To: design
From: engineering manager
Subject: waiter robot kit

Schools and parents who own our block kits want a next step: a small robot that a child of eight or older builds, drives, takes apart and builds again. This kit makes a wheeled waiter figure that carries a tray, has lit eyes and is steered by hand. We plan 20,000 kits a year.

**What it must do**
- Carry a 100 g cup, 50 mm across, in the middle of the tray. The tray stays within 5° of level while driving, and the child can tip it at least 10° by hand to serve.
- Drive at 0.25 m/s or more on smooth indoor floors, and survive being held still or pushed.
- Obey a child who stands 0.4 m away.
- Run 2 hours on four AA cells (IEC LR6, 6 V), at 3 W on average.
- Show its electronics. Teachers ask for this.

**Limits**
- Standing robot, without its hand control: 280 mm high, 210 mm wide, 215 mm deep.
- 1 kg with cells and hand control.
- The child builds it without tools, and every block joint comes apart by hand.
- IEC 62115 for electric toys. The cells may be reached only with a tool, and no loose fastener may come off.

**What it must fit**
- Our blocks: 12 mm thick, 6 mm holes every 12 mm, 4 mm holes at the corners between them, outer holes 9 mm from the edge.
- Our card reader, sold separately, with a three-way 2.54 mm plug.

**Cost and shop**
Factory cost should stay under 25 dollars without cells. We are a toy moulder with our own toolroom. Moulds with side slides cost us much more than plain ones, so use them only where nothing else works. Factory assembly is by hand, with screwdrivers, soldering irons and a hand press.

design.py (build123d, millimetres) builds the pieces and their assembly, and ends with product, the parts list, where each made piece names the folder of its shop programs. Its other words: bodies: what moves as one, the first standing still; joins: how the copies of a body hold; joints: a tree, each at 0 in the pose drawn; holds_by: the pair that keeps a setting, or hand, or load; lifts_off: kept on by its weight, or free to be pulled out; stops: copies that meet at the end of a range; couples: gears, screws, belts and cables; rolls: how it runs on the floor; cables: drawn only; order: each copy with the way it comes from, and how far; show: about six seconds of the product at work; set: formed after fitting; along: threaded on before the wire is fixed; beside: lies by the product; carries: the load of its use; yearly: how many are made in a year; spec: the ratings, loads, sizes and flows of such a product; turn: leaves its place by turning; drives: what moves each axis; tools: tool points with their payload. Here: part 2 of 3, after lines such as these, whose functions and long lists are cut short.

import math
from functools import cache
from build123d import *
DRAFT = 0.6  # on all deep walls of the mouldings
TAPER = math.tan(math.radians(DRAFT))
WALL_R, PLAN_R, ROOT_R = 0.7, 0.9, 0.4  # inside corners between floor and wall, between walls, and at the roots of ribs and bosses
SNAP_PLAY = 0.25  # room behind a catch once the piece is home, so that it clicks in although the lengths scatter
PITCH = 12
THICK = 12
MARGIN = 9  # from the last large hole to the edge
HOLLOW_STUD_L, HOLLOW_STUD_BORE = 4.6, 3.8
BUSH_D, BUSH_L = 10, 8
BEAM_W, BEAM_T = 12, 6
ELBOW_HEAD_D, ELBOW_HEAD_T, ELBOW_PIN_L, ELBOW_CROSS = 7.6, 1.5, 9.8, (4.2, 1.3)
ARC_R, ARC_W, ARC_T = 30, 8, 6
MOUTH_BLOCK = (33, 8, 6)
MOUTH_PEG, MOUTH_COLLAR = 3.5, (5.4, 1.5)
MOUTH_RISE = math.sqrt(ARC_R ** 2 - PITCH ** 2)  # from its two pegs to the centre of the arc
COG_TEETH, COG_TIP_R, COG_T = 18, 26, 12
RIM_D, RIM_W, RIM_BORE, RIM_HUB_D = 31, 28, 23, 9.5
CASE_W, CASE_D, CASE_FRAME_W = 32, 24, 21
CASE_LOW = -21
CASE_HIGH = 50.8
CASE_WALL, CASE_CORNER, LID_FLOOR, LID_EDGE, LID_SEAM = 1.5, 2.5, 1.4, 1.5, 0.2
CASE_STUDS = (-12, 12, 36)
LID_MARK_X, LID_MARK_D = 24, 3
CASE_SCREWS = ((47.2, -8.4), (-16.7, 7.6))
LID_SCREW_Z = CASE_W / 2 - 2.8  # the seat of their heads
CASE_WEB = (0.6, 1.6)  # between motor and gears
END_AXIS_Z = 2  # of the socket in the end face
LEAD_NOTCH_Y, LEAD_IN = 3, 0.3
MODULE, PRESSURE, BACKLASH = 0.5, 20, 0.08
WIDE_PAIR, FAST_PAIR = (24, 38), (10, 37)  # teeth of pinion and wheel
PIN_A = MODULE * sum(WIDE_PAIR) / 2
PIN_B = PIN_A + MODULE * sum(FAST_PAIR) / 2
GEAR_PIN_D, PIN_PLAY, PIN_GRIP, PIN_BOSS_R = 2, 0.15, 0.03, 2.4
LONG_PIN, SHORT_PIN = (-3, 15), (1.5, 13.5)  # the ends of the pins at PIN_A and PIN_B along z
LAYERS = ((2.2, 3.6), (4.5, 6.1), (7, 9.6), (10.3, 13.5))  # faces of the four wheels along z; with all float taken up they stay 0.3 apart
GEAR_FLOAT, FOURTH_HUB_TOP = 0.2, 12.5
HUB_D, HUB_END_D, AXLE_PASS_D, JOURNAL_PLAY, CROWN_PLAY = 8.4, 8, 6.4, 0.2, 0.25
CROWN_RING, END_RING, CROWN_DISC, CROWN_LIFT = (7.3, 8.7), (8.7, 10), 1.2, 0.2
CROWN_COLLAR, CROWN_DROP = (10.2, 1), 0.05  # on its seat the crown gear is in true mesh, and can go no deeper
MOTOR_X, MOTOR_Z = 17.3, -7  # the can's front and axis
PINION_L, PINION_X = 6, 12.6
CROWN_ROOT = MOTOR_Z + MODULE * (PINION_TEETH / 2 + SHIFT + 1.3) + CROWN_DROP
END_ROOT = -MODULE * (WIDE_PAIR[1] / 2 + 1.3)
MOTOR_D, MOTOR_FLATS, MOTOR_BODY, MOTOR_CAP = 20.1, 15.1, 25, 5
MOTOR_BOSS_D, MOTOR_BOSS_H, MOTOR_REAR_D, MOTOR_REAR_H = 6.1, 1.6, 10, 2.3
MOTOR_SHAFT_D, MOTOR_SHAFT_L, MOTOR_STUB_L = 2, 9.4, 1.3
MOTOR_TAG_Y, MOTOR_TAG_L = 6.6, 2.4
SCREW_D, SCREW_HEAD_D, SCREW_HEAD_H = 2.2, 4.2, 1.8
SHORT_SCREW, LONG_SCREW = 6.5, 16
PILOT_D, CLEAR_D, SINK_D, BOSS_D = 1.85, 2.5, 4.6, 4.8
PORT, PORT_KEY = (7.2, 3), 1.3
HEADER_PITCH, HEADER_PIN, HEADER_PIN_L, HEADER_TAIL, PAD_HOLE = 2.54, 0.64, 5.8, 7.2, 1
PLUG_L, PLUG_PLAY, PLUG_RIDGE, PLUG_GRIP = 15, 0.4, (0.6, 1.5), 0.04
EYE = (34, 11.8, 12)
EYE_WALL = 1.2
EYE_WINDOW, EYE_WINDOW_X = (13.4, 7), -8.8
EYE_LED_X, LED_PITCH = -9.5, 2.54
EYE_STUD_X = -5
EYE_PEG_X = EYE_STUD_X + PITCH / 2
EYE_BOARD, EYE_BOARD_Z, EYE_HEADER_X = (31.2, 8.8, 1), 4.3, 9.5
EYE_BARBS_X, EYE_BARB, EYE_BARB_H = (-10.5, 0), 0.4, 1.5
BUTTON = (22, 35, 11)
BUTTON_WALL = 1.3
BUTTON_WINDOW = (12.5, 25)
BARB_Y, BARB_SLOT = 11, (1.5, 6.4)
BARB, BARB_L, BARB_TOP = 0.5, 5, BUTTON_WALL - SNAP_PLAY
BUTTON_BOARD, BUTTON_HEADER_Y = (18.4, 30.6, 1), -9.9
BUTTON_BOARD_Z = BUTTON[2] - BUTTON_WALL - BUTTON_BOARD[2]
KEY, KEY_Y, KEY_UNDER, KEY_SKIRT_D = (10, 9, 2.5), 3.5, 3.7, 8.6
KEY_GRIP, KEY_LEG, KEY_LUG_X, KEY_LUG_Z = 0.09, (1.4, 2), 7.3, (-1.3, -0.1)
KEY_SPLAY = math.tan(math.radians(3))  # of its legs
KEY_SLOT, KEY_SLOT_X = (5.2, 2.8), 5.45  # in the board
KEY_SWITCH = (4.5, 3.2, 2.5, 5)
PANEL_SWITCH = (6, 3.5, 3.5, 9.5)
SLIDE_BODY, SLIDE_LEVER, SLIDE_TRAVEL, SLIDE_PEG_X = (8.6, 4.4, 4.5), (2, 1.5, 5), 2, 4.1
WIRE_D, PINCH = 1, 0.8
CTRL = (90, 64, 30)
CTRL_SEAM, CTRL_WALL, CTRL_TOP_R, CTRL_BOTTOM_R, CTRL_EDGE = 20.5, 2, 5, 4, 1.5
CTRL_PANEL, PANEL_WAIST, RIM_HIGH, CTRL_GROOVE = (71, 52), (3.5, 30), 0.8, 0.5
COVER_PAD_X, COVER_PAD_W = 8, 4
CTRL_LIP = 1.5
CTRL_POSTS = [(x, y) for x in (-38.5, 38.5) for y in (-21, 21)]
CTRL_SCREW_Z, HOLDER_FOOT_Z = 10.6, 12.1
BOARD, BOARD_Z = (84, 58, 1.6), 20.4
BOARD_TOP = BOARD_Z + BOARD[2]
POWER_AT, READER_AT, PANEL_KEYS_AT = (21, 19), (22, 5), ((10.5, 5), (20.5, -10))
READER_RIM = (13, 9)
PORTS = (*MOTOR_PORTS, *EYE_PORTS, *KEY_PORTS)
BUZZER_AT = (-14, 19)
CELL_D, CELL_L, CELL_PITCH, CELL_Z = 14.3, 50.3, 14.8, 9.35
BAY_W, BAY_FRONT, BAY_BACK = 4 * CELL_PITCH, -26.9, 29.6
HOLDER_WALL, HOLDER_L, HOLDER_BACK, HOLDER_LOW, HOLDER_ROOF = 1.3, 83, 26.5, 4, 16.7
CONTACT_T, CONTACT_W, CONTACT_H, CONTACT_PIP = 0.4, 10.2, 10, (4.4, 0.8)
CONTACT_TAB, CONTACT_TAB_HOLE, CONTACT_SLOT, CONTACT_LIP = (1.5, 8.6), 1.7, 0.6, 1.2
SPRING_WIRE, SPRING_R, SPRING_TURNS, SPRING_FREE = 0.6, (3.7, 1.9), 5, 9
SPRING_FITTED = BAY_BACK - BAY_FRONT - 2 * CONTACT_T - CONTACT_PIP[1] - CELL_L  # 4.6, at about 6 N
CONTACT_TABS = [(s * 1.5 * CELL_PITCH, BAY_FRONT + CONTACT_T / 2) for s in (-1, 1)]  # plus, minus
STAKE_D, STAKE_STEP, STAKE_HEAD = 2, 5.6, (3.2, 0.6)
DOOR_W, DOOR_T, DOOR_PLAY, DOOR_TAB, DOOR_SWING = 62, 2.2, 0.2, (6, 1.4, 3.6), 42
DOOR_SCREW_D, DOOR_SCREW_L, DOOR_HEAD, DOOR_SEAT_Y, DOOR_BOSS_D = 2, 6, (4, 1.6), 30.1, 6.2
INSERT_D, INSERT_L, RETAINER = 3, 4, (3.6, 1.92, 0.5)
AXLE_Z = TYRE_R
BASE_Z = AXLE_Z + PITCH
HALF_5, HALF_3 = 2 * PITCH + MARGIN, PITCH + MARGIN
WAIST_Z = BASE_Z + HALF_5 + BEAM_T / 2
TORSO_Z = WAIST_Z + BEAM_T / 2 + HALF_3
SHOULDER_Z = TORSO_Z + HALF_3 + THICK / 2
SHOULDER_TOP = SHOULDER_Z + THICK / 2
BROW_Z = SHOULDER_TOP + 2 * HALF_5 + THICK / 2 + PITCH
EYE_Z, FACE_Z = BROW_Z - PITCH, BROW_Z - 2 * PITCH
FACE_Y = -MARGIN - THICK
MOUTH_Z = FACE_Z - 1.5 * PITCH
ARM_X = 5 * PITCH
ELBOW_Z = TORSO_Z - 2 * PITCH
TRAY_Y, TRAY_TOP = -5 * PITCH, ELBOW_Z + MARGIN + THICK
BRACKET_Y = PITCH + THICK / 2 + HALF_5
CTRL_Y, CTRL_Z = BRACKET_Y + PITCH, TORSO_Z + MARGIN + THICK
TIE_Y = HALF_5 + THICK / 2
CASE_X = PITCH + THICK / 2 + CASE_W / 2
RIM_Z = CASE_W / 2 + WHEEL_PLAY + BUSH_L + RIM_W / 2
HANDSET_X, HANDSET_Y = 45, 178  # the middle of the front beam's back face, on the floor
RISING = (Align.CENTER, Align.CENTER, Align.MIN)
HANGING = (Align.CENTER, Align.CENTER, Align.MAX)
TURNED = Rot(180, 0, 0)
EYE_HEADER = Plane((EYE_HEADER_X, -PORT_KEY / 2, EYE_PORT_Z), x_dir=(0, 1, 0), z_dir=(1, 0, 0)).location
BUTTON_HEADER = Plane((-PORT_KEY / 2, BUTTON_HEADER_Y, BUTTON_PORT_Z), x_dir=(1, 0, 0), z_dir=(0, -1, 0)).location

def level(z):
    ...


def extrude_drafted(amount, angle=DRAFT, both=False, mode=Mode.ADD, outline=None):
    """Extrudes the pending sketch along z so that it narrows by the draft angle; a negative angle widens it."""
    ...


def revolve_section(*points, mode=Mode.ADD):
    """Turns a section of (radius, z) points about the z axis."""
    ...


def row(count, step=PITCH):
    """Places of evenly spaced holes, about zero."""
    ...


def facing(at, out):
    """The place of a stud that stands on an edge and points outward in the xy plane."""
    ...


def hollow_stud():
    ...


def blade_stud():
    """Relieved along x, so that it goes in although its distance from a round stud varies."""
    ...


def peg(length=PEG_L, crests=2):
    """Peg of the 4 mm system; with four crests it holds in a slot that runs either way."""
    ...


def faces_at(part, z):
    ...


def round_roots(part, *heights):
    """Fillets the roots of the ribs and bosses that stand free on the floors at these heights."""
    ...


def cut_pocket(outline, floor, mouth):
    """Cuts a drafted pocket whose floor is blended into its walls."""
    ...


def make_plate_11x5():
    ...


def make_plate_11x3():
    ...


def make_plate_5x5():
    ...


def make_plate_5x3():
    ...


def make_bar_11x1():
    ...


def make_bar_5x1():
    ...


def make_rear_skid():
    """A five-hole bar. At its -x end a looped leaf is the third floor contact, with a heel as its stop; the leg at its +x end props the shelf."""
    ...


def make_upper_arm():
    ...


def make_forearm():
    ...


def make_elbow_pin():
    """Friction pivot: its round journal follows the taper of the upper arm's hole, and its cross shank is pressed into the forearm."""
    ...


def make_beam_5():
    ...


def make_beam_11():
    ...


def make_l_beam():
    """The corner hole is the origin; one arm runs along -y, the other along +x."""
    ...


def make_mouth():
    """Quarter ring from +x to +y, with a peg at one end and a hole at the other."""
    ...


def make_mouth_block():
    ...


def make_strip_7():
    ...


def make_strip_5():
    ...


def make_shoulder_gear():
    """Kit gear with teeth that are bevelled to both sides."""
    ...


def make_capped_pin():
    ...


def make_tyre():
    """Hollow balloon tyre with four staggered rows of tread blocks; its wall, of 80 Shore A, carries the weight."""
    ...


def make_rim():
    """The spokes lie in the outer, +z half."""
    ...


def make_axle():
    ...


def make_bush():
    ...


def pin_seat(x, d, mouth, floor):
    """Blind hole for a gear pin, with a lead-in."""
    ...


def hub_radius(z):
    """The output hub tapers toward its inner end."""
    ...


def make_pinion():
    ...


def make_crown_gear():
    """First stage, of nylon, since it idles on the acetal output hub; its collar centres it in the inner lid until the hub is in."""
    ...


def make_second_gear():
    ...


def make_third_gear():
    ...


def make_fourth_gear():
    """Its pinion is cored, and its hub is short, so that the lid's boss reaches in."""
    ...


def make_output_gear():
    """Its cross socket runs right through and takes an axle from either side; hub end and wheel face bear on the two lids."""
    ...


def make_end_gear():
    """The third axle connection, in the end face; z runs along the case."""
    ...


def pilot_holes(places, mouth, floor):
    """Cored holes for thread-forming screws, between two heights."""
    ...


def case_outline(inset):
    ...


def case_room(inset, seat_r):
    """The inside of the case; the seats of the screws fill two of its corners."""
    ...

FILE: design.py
def make_gearbox_frame():
    """The middle of the case: the motor lies on one side of its web, the gears on the other."""
    h, (web_low, web_high) = CASE_FRAME_W / 2, CASE_WEB
    rib, web_start = MOTOR_X - CASE_WALL, PIN_A - PIN_BOSS_R - 0.4
    thrust = END_ROOT - CROWN_DISC - GEAR_FLOAT
    room = case_room(CASE_WALL, BOSS_D / 2 + 0.2)
    with BuildPart() as part:
        with BuildSketch():
            case_outline(0)
        extrude_drafted(h, both=True)
        for end in (h, -h):
            extrude_drafted(end - web_high, -DRAFT, mode=Mode.SUBTRACT, outline=Pos(0, 0, web_high) * room)
        with Locations((web_start, 0, web_low)):
            Box(CASE_HIGH - 1 - web_start, CASE_D - 2, web_high + 2 * WALL_R - web_low, align=(Align.MIN, Align.CENTER, Align.MIN))
        cut_pocket(room, web_high, h)
        with BuildSketch(level(web_low)):  # the motor's front wall
            with Locations((rib, 0)):
                Rectangle(CASE_WALL, CASE_D - 1.4, align=(Align.MIN, Align.CENTER))
        extrude_drafted(-h - web_low)
        fillet(part.edges().filter_by_position(Axis.X, rib - 0.1, MOTOR_X + 0.1).filter_by_position(Axis.Z, 1 - h, web_low - 1), PLAN_R)
        fillet(faces_at(part, web_low).edges().filter_by_position(Axis.X, web_start + 0.1, CASE_HIGH), WALL_R)
        with BuildSketch(level(web_low)):  # ribs beside the motor
            with Locations(*[(MOTOR_X + 17, s * (MOTOR_D / 2 + 0.62)) for s in (-1, 1)]):
                Rectangle(CASE_WALL, 1.3)
        extrude_drafted(-h - web_low)
        with BuildSketch(level(web_high)):  # boss of the long gear pin; it ends above the motor's bearing
            with Locations((PIN_A, 0)):
                Circle(PIN_BOSS_R)
            with Locations((MOTOR_X - 0.2, 0)):
                Rectangle(PITCH, PITCH, align=(Align.MIN, Align.CENTER), mode=Mode.SUBTRACT)
        extrude_drafted(MOTOR_Z + MOTOR_BOSS_D / 2 + 0.05 - web_high)
        with BuildSketch(level(web_high)):  # this pad keeps the crown gear in mesh
            with Locations((CROWN_RING[0], 0)):
                Rectangle(PIN_A - PIN_BOSS_R + 0.5 - CROWN_RING[0], CASE_WALL, align=(Align.MIN, Align.CENTER))
        extrude_drafted(CROWN_ROOT + CROWN_DISC + CROWN_LIFT - web_high)
        with BuildSketch(Plane.YZ.offset(rib - 0.5)):
            r = MOTOR_BOSS_D / 2 + 0.05
            with Locations((0, MOTOR_Z)):
                Circle(r)
            Polygon((-r, MOTOR_Z), (-r - 0.3, -h), (r + 0.3, -h), (r, MOTOR_Z), align=None)
        extrude(amount=CASE_WALL + 1, mode=Mode.SUBTRACT)
        with BuildSketch(level(web_high)):  # seat of the third gear, clear of the second
            with Locations((PIN_B, 0)):
                Circle(PIN_BOSS_R)
            with Locations((PIN_A, 0)):
                Circle(MODULE * (WIDE_PAIR[1] / 2 + 1) + 0.3, mode=Mode.SUBTRACT)
        extrude(amount=LAYERS[1][0] - GEAR_FLOAT - web_high)
        with BuildSketch(level(web_high)):  # seat of the second gear: its gate mark passes 0.6 above the web
            with Locations((PIN_A, 0)):
                Circle(PIN_BOSS_R)
        extrude(amount=LAYERS[0][0] - GEAR_FLOAT - web_high)
        pin_seat(PIN_A, GEAR_PIN_D - PIN_GRIP, LAYERS[0][0] - GEAR_FLOAT, LONG_PIN[0])
        pin_seat(PIN_B, GEAR_PIN_D - PIN_GRIP, LAYERS[1][0] - GEAR_FLOAT, SHORT_PIN[0])
        with BuildSketch(level(web_high)):  # screw bosses; their ends locate the lids
            with Locations(*CASE_SCREWS):
                Circle(BOSS_D / 2 + 0.1)
        extrude_drafted(h + 1.2 - web_high)
        with BuildSketch(level(web_high)):
            with Locations(*CASE_SCREWS):
                Circle(BOSS_D / 2 + 0.1)
        extrude_drafted(-h - 1.2 - web_high)
        for side in (1, -1):
            pilot_holes(CASE_SCREWS, side * (h + 1.2), side)
        with Locations(Plane((thrust, 0, END_AXIS_Z), z_dir=(-1, 0, 0))):  # bearing of the end gear
            Cylinder(HUB_END_D / 2 + 1.6, thrust - CASE_LOW - 0.5, align=RISING)
            Cone(HUB_END_D / 2 + 0.17, HUB_END_D / 2 + 0.27, thrust - CASE_LOW, align=RISING, mode=Mode.SUBTRACT)
        with Locations(*[(CASE_HIGH, s * LEAD_NOTCH_Y, -h) for s in (-1, 1)]):  # the inner lid clamps the leads in these notches
            Box(2 * CASE_WALL + 0.4, WIRE_D + 0.2, PINCH, align=RISING, mode=Mode.SUBTRACT)
        with Locations(*[facing((x, s * CASE_D / 2), (0, s)) for x in CASE_STUDS for s in (-1, 1)]):
            add(hollow_stud())
    return part.part


def lid(way):
    """Shallow tray on the frame's +z or -z side, with the seats of its two screws."""
    seam, top = way * CASE_FRAME_W / 2, way * CASE_W / 2
    floor = top - way * LID_FLOOR
    with BuildPart() as part:
        with BuildSketch(level(seam)):
            case_outline(0.1)
        extrude_drafted(top - seam)
        sides = part.faces().sort_by(Axis.Z)[::way]
        fillet(sides[-1].edges(), LID_EDGE)
        chamfer(part.faces().sort_by(Axis.Z)[::way][0].edges(), LID_SEAM)
        cut_pocket(case_room(CASE_WALL - 0.05, SINK_D / 2 + 1.15), floor, seam)
        for z, d, deep in ((seam, BOSS_D + 0.15, 1.2), (top, SINK_D, CASE_W / 2 - LID_SCREW_Z), (seam, CLEAR_D, CASE_W / 2)):
            with Locations(*[(x, y, z) for x, y in CASE_SCREWS]):
                Cylinder(d / 2, 2 * deep, mode=Mode.SUBTRACT)
        with Locations(*[Plane((x, y, seam), z_dir=(0, 0, way)) for x, y in CASE_SCREWS]):  # lead-in for the frame's bosses
            Cone(BOSS_D / 2 + LEAD_IN, BOSS_D / 2, LEAD_IN, align=RISING, mode=Mode.SUBTRACT)
    return part.part


def make_inner_lid():
    """The gearmotor is built up on it: it seats the motor, the crown gear and the output hub, and keeps the end gear in place."""
    top, floor, rim = -CASE_W / 2, LID_FLOOR - CASE_W / 2, -CASE_FRAME_W / 2 - 0.1
    mouth, seat = CROWN_ROOT - LEAD_IN, CROWN_ROOT - CROWN_COLLAR[1] - CROWN_DROP
    register, low, high = (CROWN_COLLAR[0] + 2 * JOURNAL_PLAY) / 2, *(hub_radius(z) + JOURNAL_PLAY / 2 for z in (floor, seat))
    with BuildPart() as part:
        add(lid(-1))
        with BuildSketch(level(mouth)):
            Circle(register + 1)
        extrude_drafted(floor - mouth, -DRAFT)
        revolve_section((0, top), (AXLE_PASS_D / 2, top), (AXLE_PASS_D / 2, floor), (low, floor), (high, seat - LEAD_IN), (high + LEAD_IN, seat), (register, seat),
                        (register, mouth - 0.2), (register + 0.2, mouth), (0, mouth), mode=Mode.SUBTRACT)
        with BuildSketch(level(floor)):  # stop of the end gear
            with Locations((END_ROOT + 2.2 * MODULE + GEAR_FLOAT, 0)):
                Rectangle(1.2, 4, align=(Align.MIN, Align.CENTER))
        extrude_drafted(MOTOR_Z + 1 - floor)
        chamfer(part.faces().filter_by(Plane.XY).sort_by_distance((END_ROOT + 1.9, 0, MOTOR_Z + 1))[0].edges().sort_by(Axis.X)[0], 0.5)
        with BuildSketch(level(floor)):  # ribs in front of the motor and beside it
            with Locations((MOTOR_X - 0.05, 0)):
                Rectangle(1.2, MOTOR_REAR_D, align=(Align.MAX, Align.CENTER))
            with Locations(*[(MOTOR_X + x, s * (MOTOR_D / 2 + 0.3)) for x in (4, 14) for s in (-1, 1)]):
                Rectangle(1.2, 1.8)
        extrude_drafted(rim - floor)
        with BuildSketch(level(floor)):  # rib behind it, under its rear bearing
            with Locations((MOTOR_X + MOTOR_BODY + 0.1, 0)):
                Rectangle(1.2, MOTOR_BOSS_D, align=(Align.MIN, Align.CENTER))
        extrude_drafted(MOTOR_Z - MOTOR_REAR_D / 2 - 0.1 - floor)
        round_roots(part, floor)
        for x, plug in zip(CASE_STUDS[::2], (hollow_stud(), blade_stud())):
            with Locations(Pos(x, 0, top) * TURNED):
                add(plug)
    return part.part


def make_outer_lid():
    """It carries the output journal and the free ends of the gear pins."""
    top, floor, seat, r = CASE_W / 2, CASE_W / 2 - LID_FLOOR, LAYERS[3][1] + GEAR_FLOAT, (HUB_D + JOURNAL_PLAY) / 2
    with BuildPart() as part:
        add(lid(1))
        with Locations((0, 0, seat)):
            Cylinder(r + CASE_WALL, floor - seat, align=RISING)
        revolve_section((0, seat), (r + LEAD_IN, seat), (r, seat + LEAD_IN), (r, top), (0, top), mode=Mode.SUBTRACT)
        for x, hub_top, (_, pin_top) in ((PIN_A, FOURTH_HUB_TOP, LONG_PIN), (PIN_B, LAYERS[3][0], SHORT_PIN)):
            with BuildSketch(level(floor)):
                with Locations((x, 0)):
                    Circle(PIN_BOSS_R)
            extrude_drafted(hub_top + GEAR_FLOAT - floor)
            pin_seat(x, GEAR_PIN_D + 0.08, hub_top + GEAR_FLOAT, pin_top + 0.1)
        round_roots(part, floor)
        with Locations((LID_MARK_X, 0, top)):
            Cylinder(LID_MARK_D / 2, 0.3, align=HANGING, mode=Mode.SUBTRACT)
    return part.part


def make_motor():
    """The can's front lies on z = 0 and the flats face y."""
    with BuildPart() as part:
        for top, length, less in ((0, MOTOR_BODY - MOTOR_CAP, 0), (MOTOR_CAP - MOTOR_BODY, MOTOR_CAP, 1)):
            with BuildSketch(level(top)):
                Circle((MOTOR_D - less) / 2)
                Rectangle(2 * MOTOR_D, MOTOR_FLATS - less, mode=Mode.INTERSECT)
            extrude(amount=-length)
        fillet(part.faces().sort_by(Axis.Z)[-1].edges(), 0.9)
        Cylinder(MOTOR_BOSS_D / 2, MOTOR_BOSS_H, align=RISING)
        Cylinder(MOTOR_SHAFT_D / 2 + 0.02, 2 * MOTOR_BOSS_H + 2, mode=Mode.SUBTRACT)
        with Locations((0, 0, -MOTOR_BODY)):
            Cylinder(MOTOR_REAR_D / 2, MOTOR_REAR_H, align=HANGING)
            Cylinder(MOTOR_SHAFT_D / 2, MOTOR_REAR_H + MOTOR_STUB_L, align=HANGING)
            with GridLocations(2 * MOTOR_TAG_Y, 0, 2, 1):
                Box(0.4, 2, MOTOR_TAG_L, align=HANGING)
    return part.part


def make_motor_shaft():
    with BuildPart() as part:
        with Locations((0, 0, MOTOR_SHAFT_L)):
            Cylinder(MOTOR_SHAFT_D / 2, MOTOR_SHAFT_L + MOTOR_BOSS_H + 0.9, align=HANGING)
        chamfer(part.edges().group_by(Axis.Z)[-1], 0.2)
    return part.part


def make_capacitor():
    """Axial ceramic capacitor, its leads bent to the motor's tags; in the motor's frame."""
    x, y, z = MOTOR_TAG_Y + 0.44, MOTOR_REAR_D / 2 + 0.6, -MOTOR_BODY - 1.2
    with BuildPart() as part:
        with Locations((0, y, z)):
            Cylinder(0.25, 2 * x + 0.6, rotation=(0, 90, 0))
            with Locations((4.8, 0, 0)):
                Cylinder(1.1, 3.4, rotation=(0, 90, 0))
        with Locations((-x, y / 2, z), (x, y / 2, z)):
            Cylinder(0.24, y + 0.8, rotation=(90, 0, 0))
    return part.part


def dowel(low, high):
    with BuildPart() as part:
        Cylinder(GEAR_PIN_D / 2, high - low, align=RISING)
        chamfer(part.edges().filter_by(GeomType.CIRCLE), 0.2)
    return part.part


def make_long_gear_pin():
    return dowel(*LONG_PIN)


def make_gear_pin():
    return dowel(*SHORT_PIN)


def tapping_screw(length):
    r, head = SCREW_D / 2, SCREW_HEAD_D / 2
    with BuildPart() as part:
        revolve_section((0, -length), (0.2, -length), (r, 1.8 - length), (r, 0), (head, 0), (head, 1), (head - 0.7, SCREW_HEAD_H), (0, SCREW_HEAD_H))
        with Locations((0, 0, SCREW_HEAD_H)):
            with PolarLocations(0, 2, angular_range=180):
                Box(2.2, 0.5, 1, align=HANGING, mode=Mode.SUBTRACT)
    return part.part


def make_short_screw():
    return tapping_screw(SHORT_SCREW)


def make_long_screw():
    return tapping_screw(LONG_SCREW)


# ---------------------------------------------------------------- eye and button modules

def cup(length, width, height, wall):
    """Adds a drafted box that is open at z = 0."""
    for inset, mode in ((0, Mode.ADD), (wall, Mode.SUBTRACT)):
        with BuildSketch() as outline:
            RectangleRounded(length - 2 * inset, width - 2 * inset, 0.4)
        extrude_drafted(height - inset, mode=mode, outline=outline.sketch)


@cache
def port_outline():
    """Keyed opening for a plug, about the plug's axis; the key lies at +x, in the lower half."""
    with BuildSketch() as outline:
        Rectangle(*PORT)
        Rectangle(PORT[0] / 2 + PORT_KEY, PORT[1] / 2, align=(Align.MIN, Align.MAX))
    return outline.sketch


def port_room(place, inside, outside):
    """What a plug's opening takes out of a wall that lies between these distances from the header's face."""
    return place * extrude(Pos(0, 0, inside) * port_outline(), amount=outside - inside, dir=(0, 0, 1), mode=Mode.PRIVATE)


def eye_windows(deep):
    """Windows for the barbs of the back, through both long walls."""
    with BuildPart() as windows:
        with Locations(*[(x, s * (EYE[1] / 2 - EYE_WALL - 0.3 + deep / 2), EYE_WALL - SNAP_PLAY) for x in EYE_BARBS_X for s in (-1, 1)]):
            Box(BARB_L + 0.4, deep, SNAP_PLAY + EYE_BARB_H + 0.15, align=RISING)
    return windows.part.solids()


def make_eye_case():
    length, width, height = EYE
    seat = EYE_BOARD_Z + EYE_BOARD[2]
    with BuildPart() as part:
        cup(length, width, height, EYE_WALL)
        with BuildSketch(level(height - EYE_WALL)):  # ribs that hold the board down
            with GridLocations(PITCH, width - 2 * EYE_WALL - 0.6, 2, 2):
                Rectangle(1.1, 1.4)
        extrude_drafted(seat + EYE_WALL - height)
        with Locations((EYE_WINDOW_X, 0, height)):
            Box(*EYE_WINDOW, 2 * EYE_WALL, mode=Mode.SUBTRACT)
        add(eye_windows(2 * EYE_WALL), mode=Mode.SUBTRACT)
        add(port_room(EYE_HEADER, HEADER_PIN_L, PLUG_L), mode=Mode.SUBTRACT)
    return part.part


def make_eye_back():
    """Four barbs snap into the case's long walls; the stud holds the eye on the face and the peg keeps it level."""
    length, width = (v - 2 * EYE_WALL - 0.2 for v in EYE[:2])
    edge, top = width / 2, EYE_WALL + EYE_BARB_H
    with BuildPart() as part:
        with BuildSketch():
            RectangleRounded(length, width, 0.4)
        extrude(amount=EYE_WALL)
        with BuildSketch(level(EYE_WALL)):  # ribs that carry the board
            with Locations(*[(x, 0) for x in (*row(2), 14)]):
                Rectangle(1.1, EYE_BOARD[1])
        extrude_drafted(EYE_BOARD_Z - EYE_WALL)
        with BuildSketch(*[Plane.YZ.offset(x) for x in EYE_BARBS_X]):
            tip = edge + 0.1 + EYE_BARB
            Polygon((edge - 1, EYE_WALL), (tip, EYE_WALL), (tip, EYE_WALL + 0.4), (edge - 0.1, top), (edge - 1, top), align=None)
            mirror(about=Plane.YZ)
        extrude(amount=BARB_L / 2, both=True)
        with Locations(Pos(EYE_STUD_X, 0) * TURNED):
            add(hollow_stud())
        with Locations(Pos(EYE_PEG_X, 0) * TURNED):
            add(peg(HOLLOW_STUD_L))
    return part.part


def bare_board(size, holes=(), corner=1, slots=()):
    with BuildPart() as part:
        with BuildSketch():
            RectangleRounded(size[0], size[1], corner)
            for x, y, d in holes:
                with Locations((x, y)):
                    Circle(d / 2, mode=Mode.SUBTRACT)
            for x, y, length, width in slots:
                with Locations((x, y)):
                    SlotOverall(length, width, mode=Mode.SUBTRACT)
        extrude(amount=size[2])
    return part.part


def make_eye_board():
    return bare_board(EYE_BOARD, [(EYE_LED_X + x, 0, 0.9) for x in row(2, LED_PITCH)])


def make_led():
    with BuildPart() as part:
        Cylinder(1.9, 1, align=RISING)
        Cylinder(1.5, 5.16, align=RISING)
        fillet(part.edges().sort_by(Axis.Z)[-1], 1.45)
        with GridLocations(LED_PITCH, 0, 2, 1):
            Box(0.5, 0.5, 4, align=HANGING)
    return part.part


def barb_cores():
    """The steel that reaches through the top of a button case and forms its four barbs."""
    outer, (thick, wide) = BUTTON[0] / 2 - BUTTON_WALL, BARB_SLOT
    with BuildPart() as blade:
        for z, grow, size in ((BARB_TOP, 0, (thick - 0.6, wide - 1)), (BUTTON[2], 0.1, (thick, wide))):
            with BuildSketch(level(z)):
                with Locations((outer + grow, 0)):
                    Rectangle(*size, align=(Align.MAX, Align.CENTER))
        loft(ruled=True)
    return [Rot(0, 0, a) * Pos(0, y) * blade.part for a in (0, 180) for y in (-BARB_Y, BARB_Y)]


def make_button_case():
    width, length, height = BUTTON
    inner = width / 2 - BUTTON_WALL
    with BuildPart() as part:
        cup(width, length, height, BUTTON_WALL)
        with BuildSketch(Plane.XZ.offset(BARB_Y), Plane.XZ.offset(-BARB_Y)):
            Polygon((inner + 0.2, 0), (inner, 0), (inner - BARB, BARB_TOP - 0.2), (inner - BARB, BARB_TOP), (inner + 0.2, BARB_TOP), align=None)
            mirror(about=Plane.YZ)
        extrude(amount=BARB_L / 2, both=True)
        add(barb_cores(), mode=Mode.SUBTRACT)
        with BuildSketch(level(height - BUTTON_WALL)):  # ribs that guide the board and stop the base
            with GridLocations(13, BUTTON_BOARD[1] + 1.5, 2, 2):
                Rectangle(1.2, 1.3)
        extrude_drafted(2 * BUTTON_WALL + 0.1 - height)
        with Locations((0, 0, height)):
            Box(*BUTTON_WINDOW, 2 * BUTTON_WALL, mode=Mode.SUBTRACT)
        add(port_room(BUTTON_HEADER, HEADER_PIN_L, PLUG_L), mode=Mode.SUBTRACT)
    return part.part


def make_button_base():
    """It snaps in behind the barbs, and its rails hold the board up against the window."""
    width, length = (v - 2 * BUTTON_WALL - 0.2 for v in BUTTON[:2])
    rail = width / 2 - BARB - 0.1
    with BuildPart() as part:
        with BuildSketch():
            RectangleRounded(width, length, 0.6)
            with GridLocations(width, 2 * BARB_Y, 2, 2):
                Rectangle(2 * BARB + 0.2, BARB_L + 0.6, mode=Mode.SUBTRACT)
        extrude(amount=BUTTON_WALL)
        with BuildSketch(level(BUTTON_WALL)):
            with GridLocations(2 * rail - 1.2, 0, 2, 1):
                Rectangle(1.2, length - 3)
        extrude_drafted(BUTTON_BOARD_Z - BUTTON_WALL)
        with BuildSketch(Plane.XZ.offset(BARB_Y), Plane.XZ.offset(-BARB_Y)):
            Polygon((rail - 0.5, BUTTON_WALL), (width / 2, BUTTON_WALL), (width / 2, BUTTON_WALL + 0.8), (rail - 0.5, BUTTON_WALL + 2.4), align=None)
            mirror(about=Plane.YZ)
        extrude(amount=BARB_L / 2, both=True)
        with Locations(*[Pos(0, y) * TURNED for y in row(2)]):
            add(hollow_stud())
    return part.part


def make_button_board():
    return bare_board(BUTTON_BOARD, slots=[(s * KEY_SLOT_X, KEY_Y, *KEY_SLOT) for s in (-1, 1)])


def make_key():
    """Pressed on the switch's plunger, which crushes the flats of its bore; two lugs in slots of the board reach under the case's top
    and keep it captive. z = 0 is the board's top."""
    plunger, high = KEY_SWITCH[2:]
    edge, (leg_t, leg_w), (foot, lug_top) = KEY[0] / 2, KEY_LEG, KEY_LUG_Z
    with BuildPart() as leg:
        for z in (KEY_UNDER, foot):
            down = KEY_UNDER - z
            with BuildSketch(level(z)):
                with Locations((edge + down * KEY_SPLAY, 0)):
                    Rectangle(leg_t, leg_w - 2 * down * TAPER, align=(Align.MAX, Align.CENTER))
        loft(ruled=True)
        with Locations((edge - 0.5, 0, foot)):
            Box(KEY_LUG_X - edge + 0.5, leg_w - 0.4, lug_top - foot, align=(Align.MIN, Align.CENTER, Align.MIN))
    with BuildPart() as part:
        with BuildSketch(level(KEY_UNDER)):
            RectangleRounded(KEY[0], KEY[1], 0.6)
        extrude_drafted(KEY[2])
        chamfer(part.faces().sort_by(Axis.Z)[-1].edges(), 0.3)
        with BuildSketch(level(KEY_UNDER)):
            Circle(KEY_SKIRT_D / 2)
            Circle(KEY_SKIRT_D / 2 - 1, mode=Mode.SUBTRACT)
        extrude_drafted(0.7 - KEY_UNDER)
        with PolarLocations(0, 2):
            add(leg.part)
        with BuildSketch():
            RegularPolygon((plunger - KEY_GRIP) / 2, 6, major_radius=False)
        extrude(amount=high, mode=Mode.SUBTRACT)
    return part.part


def switch_body(width, height, plunger, _):
    """Surface-mount tactile switch."""
    with BuildPart() as part:
        Box(width, width, height, align=RISING)
        with GridLocations(0, 0.7 * width, 1, 2):
            Box(width + 3, 0.7, 0.25, align=RISING)
        with Locations((0, 0, height)):
            Cylinder(plunger / 2 + 0.05, 2.6, mode=Mode.SUBTRACT)
    return part.part


def switch_plunger(_, height, plunger, top):
    with BuildPart() as part:
        with Locations((0, 0, top)):
            Cylinder(plunger / 2, top - height + 0.8, align=HANGING)
        chamfer(part.edges().sort_by(Axis.Z)[-1], 0.15)
    return part.part


def make_key_switch():
    return switch_body(*KEY_SWITCH)


def make_key_plunger():
    return switch_plunger(*KEY_SWITCH)


def make_panel_switch():
    return switch_body(*PANEL_SWITCH)


def make_panel_plunger():
    return switch_plunger(*PANEL_SWITCH)


# ---------------------------------------------------------------- controller

def controller_shell(way):
    """The case from its seam up (1) or down (-1), hollow."""
    end, radius = (CTRL[2], CTRL_TOP_R) if way > 0 else (0, CTRL_BOTTOM_R)
    with BuildPart() as shell:
        for inset, mode in ((0, Mode.ADD), (CTRL_WALL, Mode.SUBTRACT)):
            with BuildPart(mode=mode) as body:
                with BuildSketch(level(CTRL_SEAM)):
                    Rectangle(CTRL[0] - 2 * inset, CTRL[1] - 2 * inset)
                extrude_drafted(end - way * inset - CTRL_SEAM)
                fillet(body.faces().sort_by(Axis.Z)[::way][-1].edges().filter_by(Axis.X), radius - inset)
                ends = body.faces().sort_by(Axis.X)
                fillet([e for face in (ends[0], ends[-1]) for e in face.edges() if abs(e.center().Z - CTRL_SEAM) > 0.1], 0.5 if inset else CTRL_EDGE)
                if way < 0 and not inset:  # the seam shows as a groove
                    chamfer(body.faces().sort_by(Axis.Z)[::way][0].edges(), CTRL_GROOVE)
    return shell.part


def doorway(reach):
    """The notch for the door in the base's back wall, open to the seam."""
    with BuildPart() as room:
        with BuildSketch(level(CTRL_WALL)):
            with Locations((0, HOLDER_BACK)):
                Rectangle(DOOR_W + 2 * DOOR_PLAY, reach, align=(Align.CENTER, Align.MIN))
        extrude_drafted(CTRL[2] - CTRL_WALL, -DRAFT)
    return room.part


def make_controller_base():
    """Its four studs plug into the shelf."""
    with BuildPart() as part:
        add(controller_shell(-1))
        with BuildSketch(level(CTRL_SEAM)):  # lip that locates the cover
            RectangleRounded(CTRL[0] - CTRL_WALL, CTRL[1] - CTRL_WALL, 1)
            RectangleRounded(CTRL[0] - 2 * CTRL_WALL + 0.1, CTRL[1] - 2 * CTRL_WALL + 0.1, 0.5, mode=Mode.SUBTRACT)
        extrude(amount=CTRL_LIP)
        with BuildSketch(level(CTRL_WALL)):
            with Locations(*CTRL_POSTS):
                Circle(SINK_D / 2 + 1.5)
            with Locations(*[(math.copysign(CTRL[0] / 2 - CTRL_WALL - 0.5, x), y) for x, y in CTRL_POSTS]):  # ties to the end walls
                Rectangle(2.4, 3.4)
        extrude_drafted(HOLDER_FOOT_Z + 1 - CTRL_WALL)
        with BuildSketch(level(CTRL_SCREW_Z)):
            with Locations(*CTRL_POSTS):
                Circle(SINK_D / 2)
        extrude_drafted(-CTRL_SCREW_Z, -DRAFT, mode=Mode.SUBTRACT)
        with Locations(*[(x, y, HOLDER_FOOT_Z) for x, y in CTRL_POSTS]):
            Cylinder(BOSS_D / 2 + 0.22, 2, align=RISING, mode=Mode.SUBTRACT)
            Cylinder(CLEAR_D / 2, 6, mode=Mode.SUBTRACT)
        add(doorway(PITCH), mode=Mode.SUBTRACT)
        with Locations(*[(s * CELL_PITCH, BAY_BACK + 0.1) for s in (-1, 1)]):  # slots for the door's tabs
            Box(DOOR_TAB[0] + 2 * DOOR_PLAY, DOOR_TAB[1] + 0.7, CTRL_WALL, align=(Align.CENTER, Align.MAX, Align.MIN), mode=Mode.SUBTRACT)
        with Locations((0, BAY_FRONT, CTRL_WALL)):  # this rib shuts the slots of the front bridge contact
            Box(CELL_PITCH, 1.2, CELL_Z - CONTACT_H / 2 - 0.1 - CTRL_WALL, align=(Align.CENTER, Align.MIN, Align.MIN))
        (x0, y0), *others = [(x, y) for x in row(2, 4 * PITCH) for y in row(2, 2 * PITCH)]
        with Locations(Pos(x0, y0) * TURNED):
            add(hollow_stud())
        with Locations(*[Pos(x, y) * Rot(0, 0, math.degrees(math.atan2(y - y0, x - x0))) * TURNED for x, y in others]):
            add(blade_stud())
    return part.part


def make_controller_cover():
    top, under = CTRL[2], CTRL[2] - CTRL_WALL
    (wide, _), (step, waist) = CTRL_PANEL, PANEL_WAIST
    lever = SLIDE_LEVER[0] + SLIDE_TRAVEL + 1.5, SLIDE_LEVER[1] + 1.5
    with BuildPart() as part:
        add(controller_shell(1))
        with BuildSketch(level(CTRL_SEAM)):
            RectangleRounded(CTRL[0] - CTRL_WALL + 0.2, CTRL[1] - CTRL_WALL + 0.2, 0.8)
        extrude(amount=CTRL_LIP + 0.2, mode=Mode.SUBTRACT)
        with BuildSketch(level(top)):  # sunk panel with waisted ends
            RectangleRounded(*CTRL_PANEL, 2)
            with PolarLocations(wide / 2, 2):
                Polygon((-step, -waist / 2), (0, -waist / 2 - step), (0, waist / 2 + step), (-step, waist / 2), align=None, mode=Mode.SUBTRACT)
        extrude(amount=-0.3, mode=Mode.SUBTRACT)
        with BuildSketch(level(top - 0.3)):  # rims round the openings
            with Locations(*[(x + PORT_KEY / 2, y) for x, y in PORTS]):
                RectangleRounded(PORT[0] + PORT_KEY + 2.4, PORT[1] + 2.4, 1.2)
            with Locations(READER_AT):
                RectangleRounded(*READER_RIM, 1.5)
            with Locations(POWER_AT):
                RectangleRounded(lever[0] + 4.4, lever[1] + 4.4, 1.5)
            with Locations(*PANEL_KEYS_AT):
                Circle(PANEL_SWITCH[2] / 2 + 2.65)
        extrude(amount=RIM_HIGH + 0.3)
        with BuildSketch(level(under)):
            with Locations(*PORTS, *[(READER_AT[0] + x, READER_AT[1]) for x in row(2, HEADER_PITCH)]):
                add(port_outline())
            with Locations(POWER_AT):
                RectangleRounded(*lever, 0.4)
            with Locations(*PANEL_KEYS_AT):
                Circle(PANEL_SWITCH[2] / 2 + 0.45)
            with Locations(BUZZER_AT):  # sound holes
                with PolarLocations(2.2, 3):
                    Circle(0.75)
        extrude_drafted(CTRL_WALL + RIM_HIGH, -DRAFT, mode=Mode.SUBTRACT)
        with BuildSketch(level(BOARD_TOP)):
            with Locations(*CTRL_POSTS):
                Circle(BOSS_D / 2)
        extrude_drafted(under - BOARD_TOP, -DRAFT)
        with BuildSketch(level(BOARD_TOP + 0.2)):  # two short ribs on the back wall keep the board's edge down
            with Locations(*[(COVER_PAD_X + x, BOARD[1] / 2 - 0.3) for x in row(2, COVER_PAD_W)]):
                Rectangle(1.1, 3)
        extrude_drafted(under - 0.2 - BOARD_TOP, -DRAFT)
        pilot_holes(CTRL_POSTS, BOARD_TOP, under)
    return part.part

def make_battery_door(staked=True):
    """Its tabs stand in the base's floor and its boss bears on the boss round the holder's insert; four pegs are staked over its contacts.
    z points into the bay from its inner face, and y up."""
    low, high, boss = CTRL_WALL + 0.1, CTRL_SEAM - DOOR_PLAY, BAY_BACK - HOLDER_BACK
    seat, (head_d, head_t) = BAY_BACK - DOOR_SEAT_Y, STAKE_HEAD
    with BuildPart() as part:
        with Locations((0, low, 0)):
            Box(DOOR_W, high - low, DOOR_T, align=(Align.CENTER, Align.MIN, Align.MAX))
        chamfer(part.faces().sort_by(Axis.Z)[0].edges(), CTRL_GROOVE)
        with Locations(*[(s * CELL_PITCH, CTRL_WALL - DOOR_TAB[1]) for s in (-1, 1)]):
            Box(DOOR_TAB[0], DOOR_TAB[2], DOOR_TAB[1], align=(Align.CENTER, Align.MIN, Align.MIN))
        with Locations((0, HOLDER_ROOF + HOLDER_WALL)):  # stiffening rib
            Box(DOOR_W - 2, 1.3, boss - 0.4, align=RISING)
        with Locations((0, HOLDER_ROOF)):
            Cylinder(DOOR_BOSS_D / 2, boss, align=RISING)
            with Locations((0, 0, boss)):  # the retaining washer lies here
                Cylinder(RETAINER[0] / 2 + 0.15, boss - 0.9, align=HANGING, mode=Mode.SUBTRACT)
            with Locations((0, 0, seat)):
                Cylinder(DOOR_HEAD[0] / 2 + 0.2, DOOR_T, align=HANGING, mode=Mode.SUBTRACT)
            Cylinder(DOOR_SCREW_D / 2 + 0.2, 2 * boss, mode=Mode.SUBTRACT)
        with Locations(*[(s * CELL_PITCH, CELL_Z + y) for s in (-1, 1) for y in row(2, STAKE_STEP)]):
            Cylinder(STAKE_D / 2, CONTACT_T + (0 if staked else head_t * (head_d / STAKE_D) ** 2), align=RISING)
            if staked:
                with Locations((0, 0, CONTACT_T)):
                    Cylinder(head_d / 2, head_t, align=RISING)
    return part.part


def make_cell_holder():
    """Open below and at the back for the cells; the contacts slide into slots of its front wall, and the main board stands on its roof."""
    top, front, wide = HOLDER_ROOF + HOLDER_WALL, BAY_FRONT - HOLDER_WALL - 0.1, BAY_W + 2 * HOLDER_WALL + 0.2
    plates = [(0, CELL_PITCH + CONTACT_W), *[(x, CONTACT_W) for x, _ in CONTACT_TABS]]
    rails, from_front = BAY_FRONT + CONTACT_SLOT + CONTACT_LIP, (Align.CENTER, Align.MIN)
    with BuildSketch() as bay:  # with a window for each contact
        with Locations((0, rails)):
            RectangleRounded(BAY_W, CTRL[1], PLAN_R, align=from_front)
        for x, width in plates:
            with Locations((x, BAY_FRONT)):
                RectangleRounded(width - 1.6, PITCH, PLAN_R, align=from_front)
    with BuildSketch() as wings:  # the cored sides, with two gussets each
        with Locations((-HOLDER_L / 2, BAY_FRONT), (HOLDER_L / 2, BAY_FRONT)):
            Rectangle(HOLDER_L - wide, HOLDER_BACK - HOLDER_WALL - 0.2 - BAY_FRONT, align=from_front)
        with GridLocations(wide + 4, 18, 2, 2):
            Rectangle(4.6, HOLDER_WALL, mode=Mode.SUBTRACT)
        fillet(wings.vertices().filter_by_position(Axis.X, -wide / 2 - 0.1, wide / 2 + 0.1), PLAN_R)
    with BuildPart() as part:
        with BuildSketch(level(HOLDER_ROOF)):
            with Locations((0, front - 0.1)):
                RectangleRounded(HOLDER_L, HOLDER_BACK - front + 0.1, 0.5, align=from_front)
        extrude(amount=HOLDER_WALL)
        with BuildSketch(level(HOLDER_ROOF)):
            with Locations((0, front)):
                Rectangle(HOLDER_L - 0.4, HOLDER_BACK - 0.1 - front, align=from_front)
        extrude_drafted(HOLDER_LOW - HOLDER_ROOF)
        for room in (bay, wings):
            cut_pocket(room.sketch, HOLDER_ROOF, HOLDER_LOW)
        with BuildPart(mode=Mode.SUBTRACT):  # the ends of these slots stop the contacts
            with BuildSketch(level(HOLDER_ROOF)):
                for x, width in plates:
                    with Locations((x, BAY_FRONT)):
                        Rectangle(width + 0.1, CONTACT_SLOT, align=from_front)
            extrude_drafted(HOLDER_LOW - HOLDER_ROOF, -DRAFT)
            split(bisect_by=level(CELL_Z + CONTACT_H / 2 + 0.05), keep=Keep.BOTTOM)
        with BuildSketch(level(HOLDER_ROOF)):  # ribs between the cells
            with GridLocations(CELL_PITCH, 0, 3, 1):
                Rectangle(1.1, CELL_L - 6)
        extrude_drafted(-4.8)
        for end in (HOLDER_FOOT_Z, BOARD_Z):
            with BuildSketch(level(HOLDER_ROOF)):
                with Locations(*CTRL_POSTS):
                    Circle(BOSS_D / 2 + 0.05)
            extrude_drafted(end - HOLDER_ROOF)
        with BuildSketch(level(top)):  # props under the sockets and buttons
            with Locations((0, -14), (0, 14), (-20.5, 0), (30, -3)):
                Circle(1.2)
        extrude(amount=BOARD_Z - top)
        round_roots(part, HOLDER_ROOF, top)
        with BuildSketch(level(HOLDER_ROOF)):
            with Locations(*CTRL_POSTS):
                Circle(CLEAR_D / 2)
        extrude_drafted(HOLDER_ROOF - HOLDER_FOOT_Z, -DRAFT, both=True, mode=Mode.SUBTRACT)
        with Locations(Plane((0, HOLDER_BACK, HOLDER_ROOF), z_dir=(0, 1, 0))):  # boss of the door's insert
            Cylinder(DOOR_BOSS_D / 2, INSERT_L + 2.5, align=HANGING)
            Cylinder(INSERT_D / 2 - 0.04, INSERT_L + 1, align=HANGING, mode=Mode.SUBTRACT)
        with Locations(*[(x, BAY_FRONT, HOLDER_ROOF) for x, _ in CONTACT_TABS]):
            Box(CONTACT_TAB[0] + 0.4, 1, 2 * HOLDER_WALL, align=(Align.CENTER, Align.MIN, Align.CENTER), mode=Mode.SUBTRACT)
    return part.part


def contact(poles, tab=False):
    """Plate in the xy plane with a pip or a conical spring at each cell; the spring is drawn as the cell holds it, and is SPRING_FREE high without."""
    (wide, narrow), rise = SPRING_R, SPRING_FITTED - SPRING_WIRE / 2 + 0.04
    with BuildPart() as part:
        with BuildSketch():
            RectangleRounded(CONTACT_W + (len(poles) - 1) * CELL_PITCH, CONTACT_H, 0.5)
            if tab:
                Rectangle(CONTACT_TAB[0], CONTACT_H / 2 + CONTACT_TAB[1], align=(Align.CENTER, Align.MIN))
            else:
                with GridLocations(0, STAKE_STEP, 1, 2):
                    Circle(STAKE_D / 2 + 0.04, mode=Mode.SUBTRACT)
        extrude(amount=CONTACT_T)
        for x, pole in zip(row(len(poles), CELL_PITCH), poles):
            if pole == "+":
                with Locations((x, 0, CONTACT_T)):
                    Cone(CONTACT_PIP[0] / 2, CONTACT_PIP[0] / 2 - 0.5, CONTACT_PIP[1], align=RISING)
                continue
            with BuildLine() as coil:
                Helix(rise / SPRING_TURNS, rise, wide, (x, 0, CONTACT_T), cone_angle=math.degrees(math.atan2(narrow - wide, rise)))
            with BuildSketch(Plane(coil.line @ 0, z_dir=coil.line % 0)) as wire:
                Circle(SPRING_WIRE / 2)
            sweep(wire.sketch, coil.line, is_frenet=True)
    return part.part


def make_bridge_contact():
    return contact("+-")


def make_end_contact():
    return contact("+", tab=True)


def make_spring_contact():
    return contact("-", tab=True)


def make_door_screw():
    r, (head_d, head_h) = DOOR_SCREW_D / 2, DOOR_HEAD
    with BuildPart() as part:
        revolve_section((0, -DOOR_SCREW_L), (r - 0.25, -DOOR_SCREW_L), (r, 0.25 - DOOR_SCREW_L), (r, 0), (head_d / 2, 0), (head_d / 2, 0.7),
                        (head_d / 2 - 0.8, head_h), (0, head_h))
        with Locations((0, 0, head_h)):
            with PolarLocations(0, 2, angular_range=180):
                Box(2, 0.5, 1, align=HANGING, mode=Mode.SUBTRACT)
    return part.part


def sleeve(outside, bore, length):
    with BuildPart() as part:
        Cylinder(outside / 2, length, align=HANGING)
        Cylinder(bore / 2, length, align=HANGING, mode=Mode.SUBTRACT)
    return part.part


def make_insert():
    return sleeve(INSERT_D, DOOR_SCREW_D, INSERT_L)


def make_retaining_washer():
    """It grips the screw's thread inside the door, so that the screw stays with the door."""
    return sleeve(*RETAINER)


def make_cell():
    r = CELL_D / 2
    with BuildPart() as part:
        revolve_section((0, 0), (r - 0.4, 0), (r, 0.5), (r, CELL_L - 1.7), (r - 0.4, CELL_L - 1.2), (2.55, CELL_L - 1.2), (2.55, CELL_L), (0, CELL_L))
    return part.part


def socket_pins(at, ways):
    return [(at[0] + x, at[1]) for x in row(ways, HEADER_PITCH)]


def make_main_board():
    pins = [p for at in PORTS for p in socket_pins(at, 2)] + socket_pins(READER_AT, 3)
    return bare_board(BOARD, [(*at, CLEAR_D) for at in CTRL_POSTS] + [(*at, CONTACT_TAB_HOLE) for at in CONTACT_TABS] + [(*at, PAD_HOLE) for at in pins]
                      + [(POWER_AT[0] + x, POWER_AT[1], 0.8) for x in row(3, SLIDE_TRAVEL)]
                      + [(POWER_AT[0] + x, POWER_AT[1], 1.5) for x in (-SLIDE_PEG_X, SLIDE_PEG_X)], 2)


def header(ways, lying=False):
    """Pin header; the plug seats on z = 0. A lying one is soldered by its feet to a board on its -y side."""
    with BuildPart() as part:
        Box(ways * HEADER_PITCH, HEADER_PITCH, HEADER_PITCH, align=HANGING)
        with Locations(*[(x, 0, HEADER_PIN_L) for x in row(ways, HEADER_PITCH)]):
            Box(HEADER_PIN, HEADER_PIN, HEADER_PIN_L + HEADER_PITCH + (1.2 if lying else 3), align=HANGING)
        if lying:
            with Locations(*[(x, -HEADER_PITCH / 2, -HEADER_PITCH - 1.2 + HEADER_PIN) for x in row(ways, HEADER_PITCH)]):
                Box(HEADER_PIN, HEADER_PITCH / 2, HEADER_PIN, align=(Align.CENTER, Align.MIN, Align.MAX))
                Box(HEADER_PIN, HEADER_PIN, HEADER_TAIL - HEADER_PITCH - 1.2 + HEADER_PIN, align=(Align.CENTER, Align.MIN, Align.MAX))
    return part.part


def make_socket():
    return header(2)


def make_reader_socket():
    return header(3)


def make_module_socket():
    return header(2, lying=True)


def make_plug():
    """Moulded on its lead, with a key rib, and a ridge for the fingers at its outer end."""
    wide, (proud, ridge) = PORT[0] - PLUG_PLAY, PLUG_RIDGE
    with BuildPart() as part:
        with BuildSketch():
            Rectangle(wide, HEADER_PITCH - 0.04)
            with Locations((0, 0.02 - HEADER_PITCH / 2)):
                Rectangle(wide / 2 + PORT_KEY, (HEADER_PITCH - PLUG_PLAY) / 2, align=Align.MIN)
        extrude(amount=PLUG_L)
        with Locations((0, 0, PLUG_L)):
            Box(wide, HEADER_PITCH + 2 * proud, ridge, align=HANGING)
        with Locations(*socket_pins((0, 0), 2)):
            Box(HEADER_PIN - PLUG_GRIP, HEADER_PIN - PLUG_GRIP, HEADER_PIN_L + 1, align=RISING, mode=Mode.SUBTRACT)
    return part.part


def make_power_switch():
    with BuildPart() as part:
        Box(*SLIDE_BODY, align=RISING)
        with Locations((0, 0, SLIDE_BODY[2])):
            Box(SLIDE_LEVER[0] + SLIDE_TRAVEL + 0.2, SLIDE_LEVER[1] + 0.2, 2, mode=Mode.SUBTRACT)
        with GridLocations(SLIDE_TRAVEL, 0, 3, 1):
            Box(0.6, 0.4, 3.2, align=HANGING)
        with GridLocations(2 * SLIDE_PEG_X, 0, 2, 1):
            Box(0.3, 1.1, 3, align=HANGING)
    return part.part


def make_power_lever():
    with BuildPart() as part:
        with Locations((-SLIDE_TRAVEL / 2, 0, SLIDE_BODY[2] - 0.95)):
            Box(SLIDE_LEVER[0], SLIDE_LEVER[1], SLIDE_LEVER[2] + 0.95, align=RISING)
    return part.part


# ---------------------------------------------------------------- places

RIGHT, LEFT, BACK, FRONT, UP, DOWN = (1, 0, 0), (-1, 0, 0), (0, 1, 0), (0, -1, 0), (0, 0, 1), (0, 0, -1)
SIDES = (1, -1)  # copy 1 is on the +x side


def lay(at, x, y):
    """The place of a piece whose own x and y point these ways."""
    return Plane(at, x_dir=x, z_dir=Vector(x).cross(Vector(y))).location


def point(place, *at):
    return [round(v, 3) for v in (place * Pos(*at)).position]


def way(place, *direction):
    return [round(b - a, 3) for a, b in zip(point(place, 0, 0, 0), point(place, *direction))]


DRIVES = [Plane((s * CASE_X, 0, AXLE_Z), x_dir=UP, z_dir=(s, 0, 0)).location for s in SIDES]
MOTORS = [drive * lay((MOTOR_X, 0, MOTOR_Z), FRONT, UP) for drive in DRIVES]
END_GEARS = [drive * lay((0, 0, END_AXIS_Z), UP, FRONT) for drive in DRIVES]
EYES = [lay((s * (2 * PITCH - EYE_STUD_X), FACE_Y, EYE_Z), (s, 0, 0), (0, 0, s)) for s in SIDES]
COGS = [Pos(s * 4 * PITCH, 0, SHOULDER_TOP + COG_T / 2) for s in SIDES]
CONTROLLER = Pos(0, CTRL_Y, CTRL_Z)
ON_BOARD = CONTROLLER * Pos(0, 0, BOARD_TOP)
HANDSET = Pos(HANDSET_X, HANDSET_Y, THICK / 2)
BUTTONS = [HANDSET * Pos(x * PITCH, MARGIN + y * PITCH, THICK / 2) for x, y in ((-2, 0.5), (0, 3.5), (2, 0.5))]
KEYS = [button * Pos(0, KEY_Y, BUTTON_BOARD_Z + BUTTON_BOARD[2]) for button in BUTTONS]
GRIP_X, GRIP_Y = HALF_5 + BEAM_T + MARGIN, 5 * PITCH + MARGIN
OUTER_BUSH_Z = RIM_Z + (RIM_W + BUSH_L) / 2
PIP_TIP = CONTACT_T + CONTACT_PIP[1]
CELLS = [CONTROLLER * Pos(x, y, CELL_Z) * Rot(turn, 0, 0) for x, (y, turn) in zip(row(4, CELL_PITCH), 2 * ((BAY_FRONT + PIP_TIP, 90), (BAY_BACK - PIP_TIP, -90)))]
FRONT_WALL = CONTROLLER * lay((0, BAY_FRONT, CELL_Z), LEFT, UP)
DOOR = CONTROLLER * lay((0, BAY_BACK, 0), RIGHT, UP)
DOOR_AXIS = CONTROLLER * lay((0, 0, HOLDER_ROOF), LEFT, UP)
HEADERS = [ON_BOARD * Pos(*at, HEADER_PITCH) for at in PORTS]
EYE_HEADERS, BUTTON_HEADERS = [eye * EYE_HEADER for eye in EYES], [button * BUTTON_HEADER for button in BUTTONS]


if __name__ == "__main__":
    plate_5x5, plate_5x3, bar_5x1, bar_11x1 = make_plate_5x5(), make_plate_5x3(), make_bar_5x1(), make_bar_11x1()
    beam_5, beam_11, l_beam, strip_7 = make_beam_5(), make_beam_11(), make_l_beam(), make_strip_7()
    upper_arm, forearm, elbow_pin = make_upper_arm(), make_forearm(), make_elbow_pin()
    bush, bridge_contact, module_socket = make_bush(), make_bridge_contact(), make_module_socket()

    def copies(piece, places, shift=Pos()):
        return [place * shift * piece for place in places]

    assembly = Compound(children=[
        *[lay((s * PITCH, 0, BASE_Z), BACK, DOWN) * plate_5x5 for s in SIDES],  # Plate 5x5
        *[lay((0, s * (MARGIN + THICK / 2), FACE_Z), RIGHT, DOWN) * plate_5x5 for s in (-1, 1)],  # Plate 5x5
        lay((0, TIE_Y, BASE_Z + PITCH), RIGHT, DOWN) * plate_5x3,  # Red plate 5x3-1
        *[lay((0, s * PITCH, TORSO_Z), LEFT, DOWN) * plate_5x3 for s in (-1, 1)],  # Red plate 5x3
        lay((0, CTRL_Y, CTRL_Z - THICK / 2), LEFT, BACK) * plate_5x3,  # Red plate 5x3-4
        HANDSET * lay((PITCH, HALF_5, 0), FRONT, RIGHT) * plate_5x3,  # Blue plate 5x3-1
        lay((0, 0, SHOULDER_Z), LEFT, FRONT) * make_plate_11x3(),  # Plate 11x3-1
        lay((0, TRAY_Y, TRAY_TOP - THICK / 2), LEFT, BACK) * make_plate_11x5(),  # Tray plate 11x5-1
        *[lay((s * 2 * PITCH, BRACKET_Y, TORSO_Z), BACK, DOWN) * bar_5x1 for s in SIDES],  # Bar 5x1
        lay((0, 0, SHOULDER_TOP + HALF_5), UP, RIGHT) * bar_5x1,  # Bar 5x1-3
        lay((0, 0, EYE_Z), RIGHT, BACK) * bar_5x1,  # Bar 5x1-4
        lay((0, FACE_Y - MARGIN, BROW_Z), RIGHT, FRONT) * bar_5x1,  # Bar 5x1-5
        HANDSET * lay((-2 * PITCH, HALF_5, 0), FRONT, RIGHT) * bar_5x1,  # Bar 5x1-6
        *[HANDSET * lay((s * GRIP_X, GRIP_Y, 0), FRONT, RIGHT) * bar_11x1 for s in SIDES],  # Bar 11x1
        lay((0, TIE_Y + THICK / 2 + MARGIN, BASE_Z), UP, BACK) * make_rear_skid(),  # Rear skid-1
        *[lay((s * PITCH, -HALF_5 - BEAM_T / 2, AXLE_Z), UP, RIGHT) * beam_5 for s in SIDES],  # Beam 5
        *[lay((s * PITCH, 0, WAIST_Z), BACK, RIGHT) * beam_5 for s in SIDES],  # Beam 5
        HANDSET * lay((MARGIN + BEAM_T / 2 - 2 * PITCH, HALF_5, 0), BACK, UP) * beam_5,  # Beam 5-5
        HANDSET * lay((0, 2 * HALF_5 + BEAM_T / 2, 0), RIGHT, UP) * beam_5,  # Beam 5-6
        *[HANDSET * lay((s * (HALF_5 + BEAM_T / 2), GRIP_Y, 0), BACK, UP) * beam_11 for s in SIDES],  # Beam 11
        HANDSET * lay((0, -BEAM_T / 2, 0), RIGHT, UP) * beam_11,  # Beam 11-3
        *[lay((s * (HALF_5 + BEAM_T / 2), 0, EYE_Z + 3 * PITCH), BACK, UP) * l_beam for s in SIDES],  # L beam
        *[lay((s * ARM_X, 0, ELBOW_Z), UP, FRONT) * upper_arm for s in SIDES],  # Upper arm
        *[lay((s * ARM_X, 0, ELBOW_Z), FRONT, UP) * forearm for s in SIDES],  # Forearm
        *[lay((s * ARM_X + THICK / 2 - ELBOW_HEAD_T, 0, ELBOW_Z), UP, FRONT) * elbow_pin for s in SIDES],  # Elbow pin
        lay((0, FACE_Y - MOUTH_BLOCK[1] / 2, MOUTH_Z), RIGHT, BACK) * make_mouth_block(),  # Mouth block-1
        lay((0, FACE_Y - MOUTH_BLOCK[1] - MOUTH_COLLAR[1] - ARC_T / 2, MOUTH_Z + MOUTH_RISE), (-1, 0, -1), (1, 0, -1)) * make_mouth(),  # Mouth-1
        *[Pos(s * 3.5 * PITCH, TRAY_Y - 2.5 * PITCH, TRAY_TOP) * strip_7 for s in SIDES],  # Blue strip
        *[lay((s * ARM_X, TRAY_Y, TRAY_TOP), BACK, LEFT) * strip_7 for s in SIDES],  # Blue strip
        lay((0, TRAY_Y - 2.5 * PITCH, TRAY_TOP), LEFT, FRONT) * make_strip_5(),  # Red strip-1
        *copies(make_shoulder_gear(), COGS),  # Shoulder gear
        *copies(make_capped_pin(), COGS, Pos(0, 0, COG_T / 2)),  # Capped pin
        *copies(make_tyre(), DRIVES, Pos(0, 0, RIM_Z)),  # Tyre
        *copies(make_rim(), DRIVES, Pos(0, 0, RIM_Z)),  # Rim
        *copies(make_axle(), DRIVES, Pos(0, 0, OUTER_BUSH_Z + BUSH_L / 2)),  # Axle
        *copies(bush, DRIVES, Pos(0, 0, OUTER_BUSH_Z)),  # Bush
        *copies(bush, DRIVES, Pos(0, 0, 2 * RIM_Z - OUTER_BUSH_Z)),  # Bush
        *copies(make_gearbox_frame(), DRIVES),  # Gearbox frame
        *copies(make_inner_lid(), DRIVES),  # Inner lid
        *copies(make_outer_lid(), DRIVES),  # Outer lid
        *copies(make_motor(), MOTORS),  # Motor
        *copies(make_motor_shaft(), MOTORS),  # Motor shaft
        *copies(make_capacitor(), MOTORS),  # Capacitor
        *copies(make_pinion(), MOTORS, Pos(0, 0, MOTOR_X - PINION_X) * Rot(0, 0, 90)),  # Pinion
        *copies(make_crown_gear(), DRIVES),  # Crown gear
        *copies(make_second_gear(), DRIVES, Pos(PIN_A, 0)),  # Second gear
        *copies(make_third_gear(), DRIVES, Pos(PIN_B, 0)),  # Third gear
        *copies(make_fourth_gear(), DRIVES, Pos(PIN_A, 0)),  # Fourth gear
        *copies(make_output_gear(), DRIVES),  # Output gear
        *copies(make_end_gear(), END_GEARS),  # End gear
        *copies(make_long_gear_pin(), DRIVES, Pos(PIN_A, 0, LONG_PIN[0])),  # Long gear pin
        *copies(make_gear_pin(), DRIVES, Pos(PIN_B, 0, SHORT_PIN[0])),  # Gear pin
        *copies(make_short_screw(), [drive * Pos(*at) * turn for drive in DRIVES for turn in (Pos(), TURNED) for at in CASE_SCREWS], Pos(0, 0, LID_SCREW_Z)),  # Short screw
        *copies(make_eye_case(), EYES),  # Eye case
        *copies(make_eye_back(), EYES),  # Eye back
        *copies(make_eye_board(), EYES, Pos(0, 0, EYE_BOARD_Z)),  # Eye board
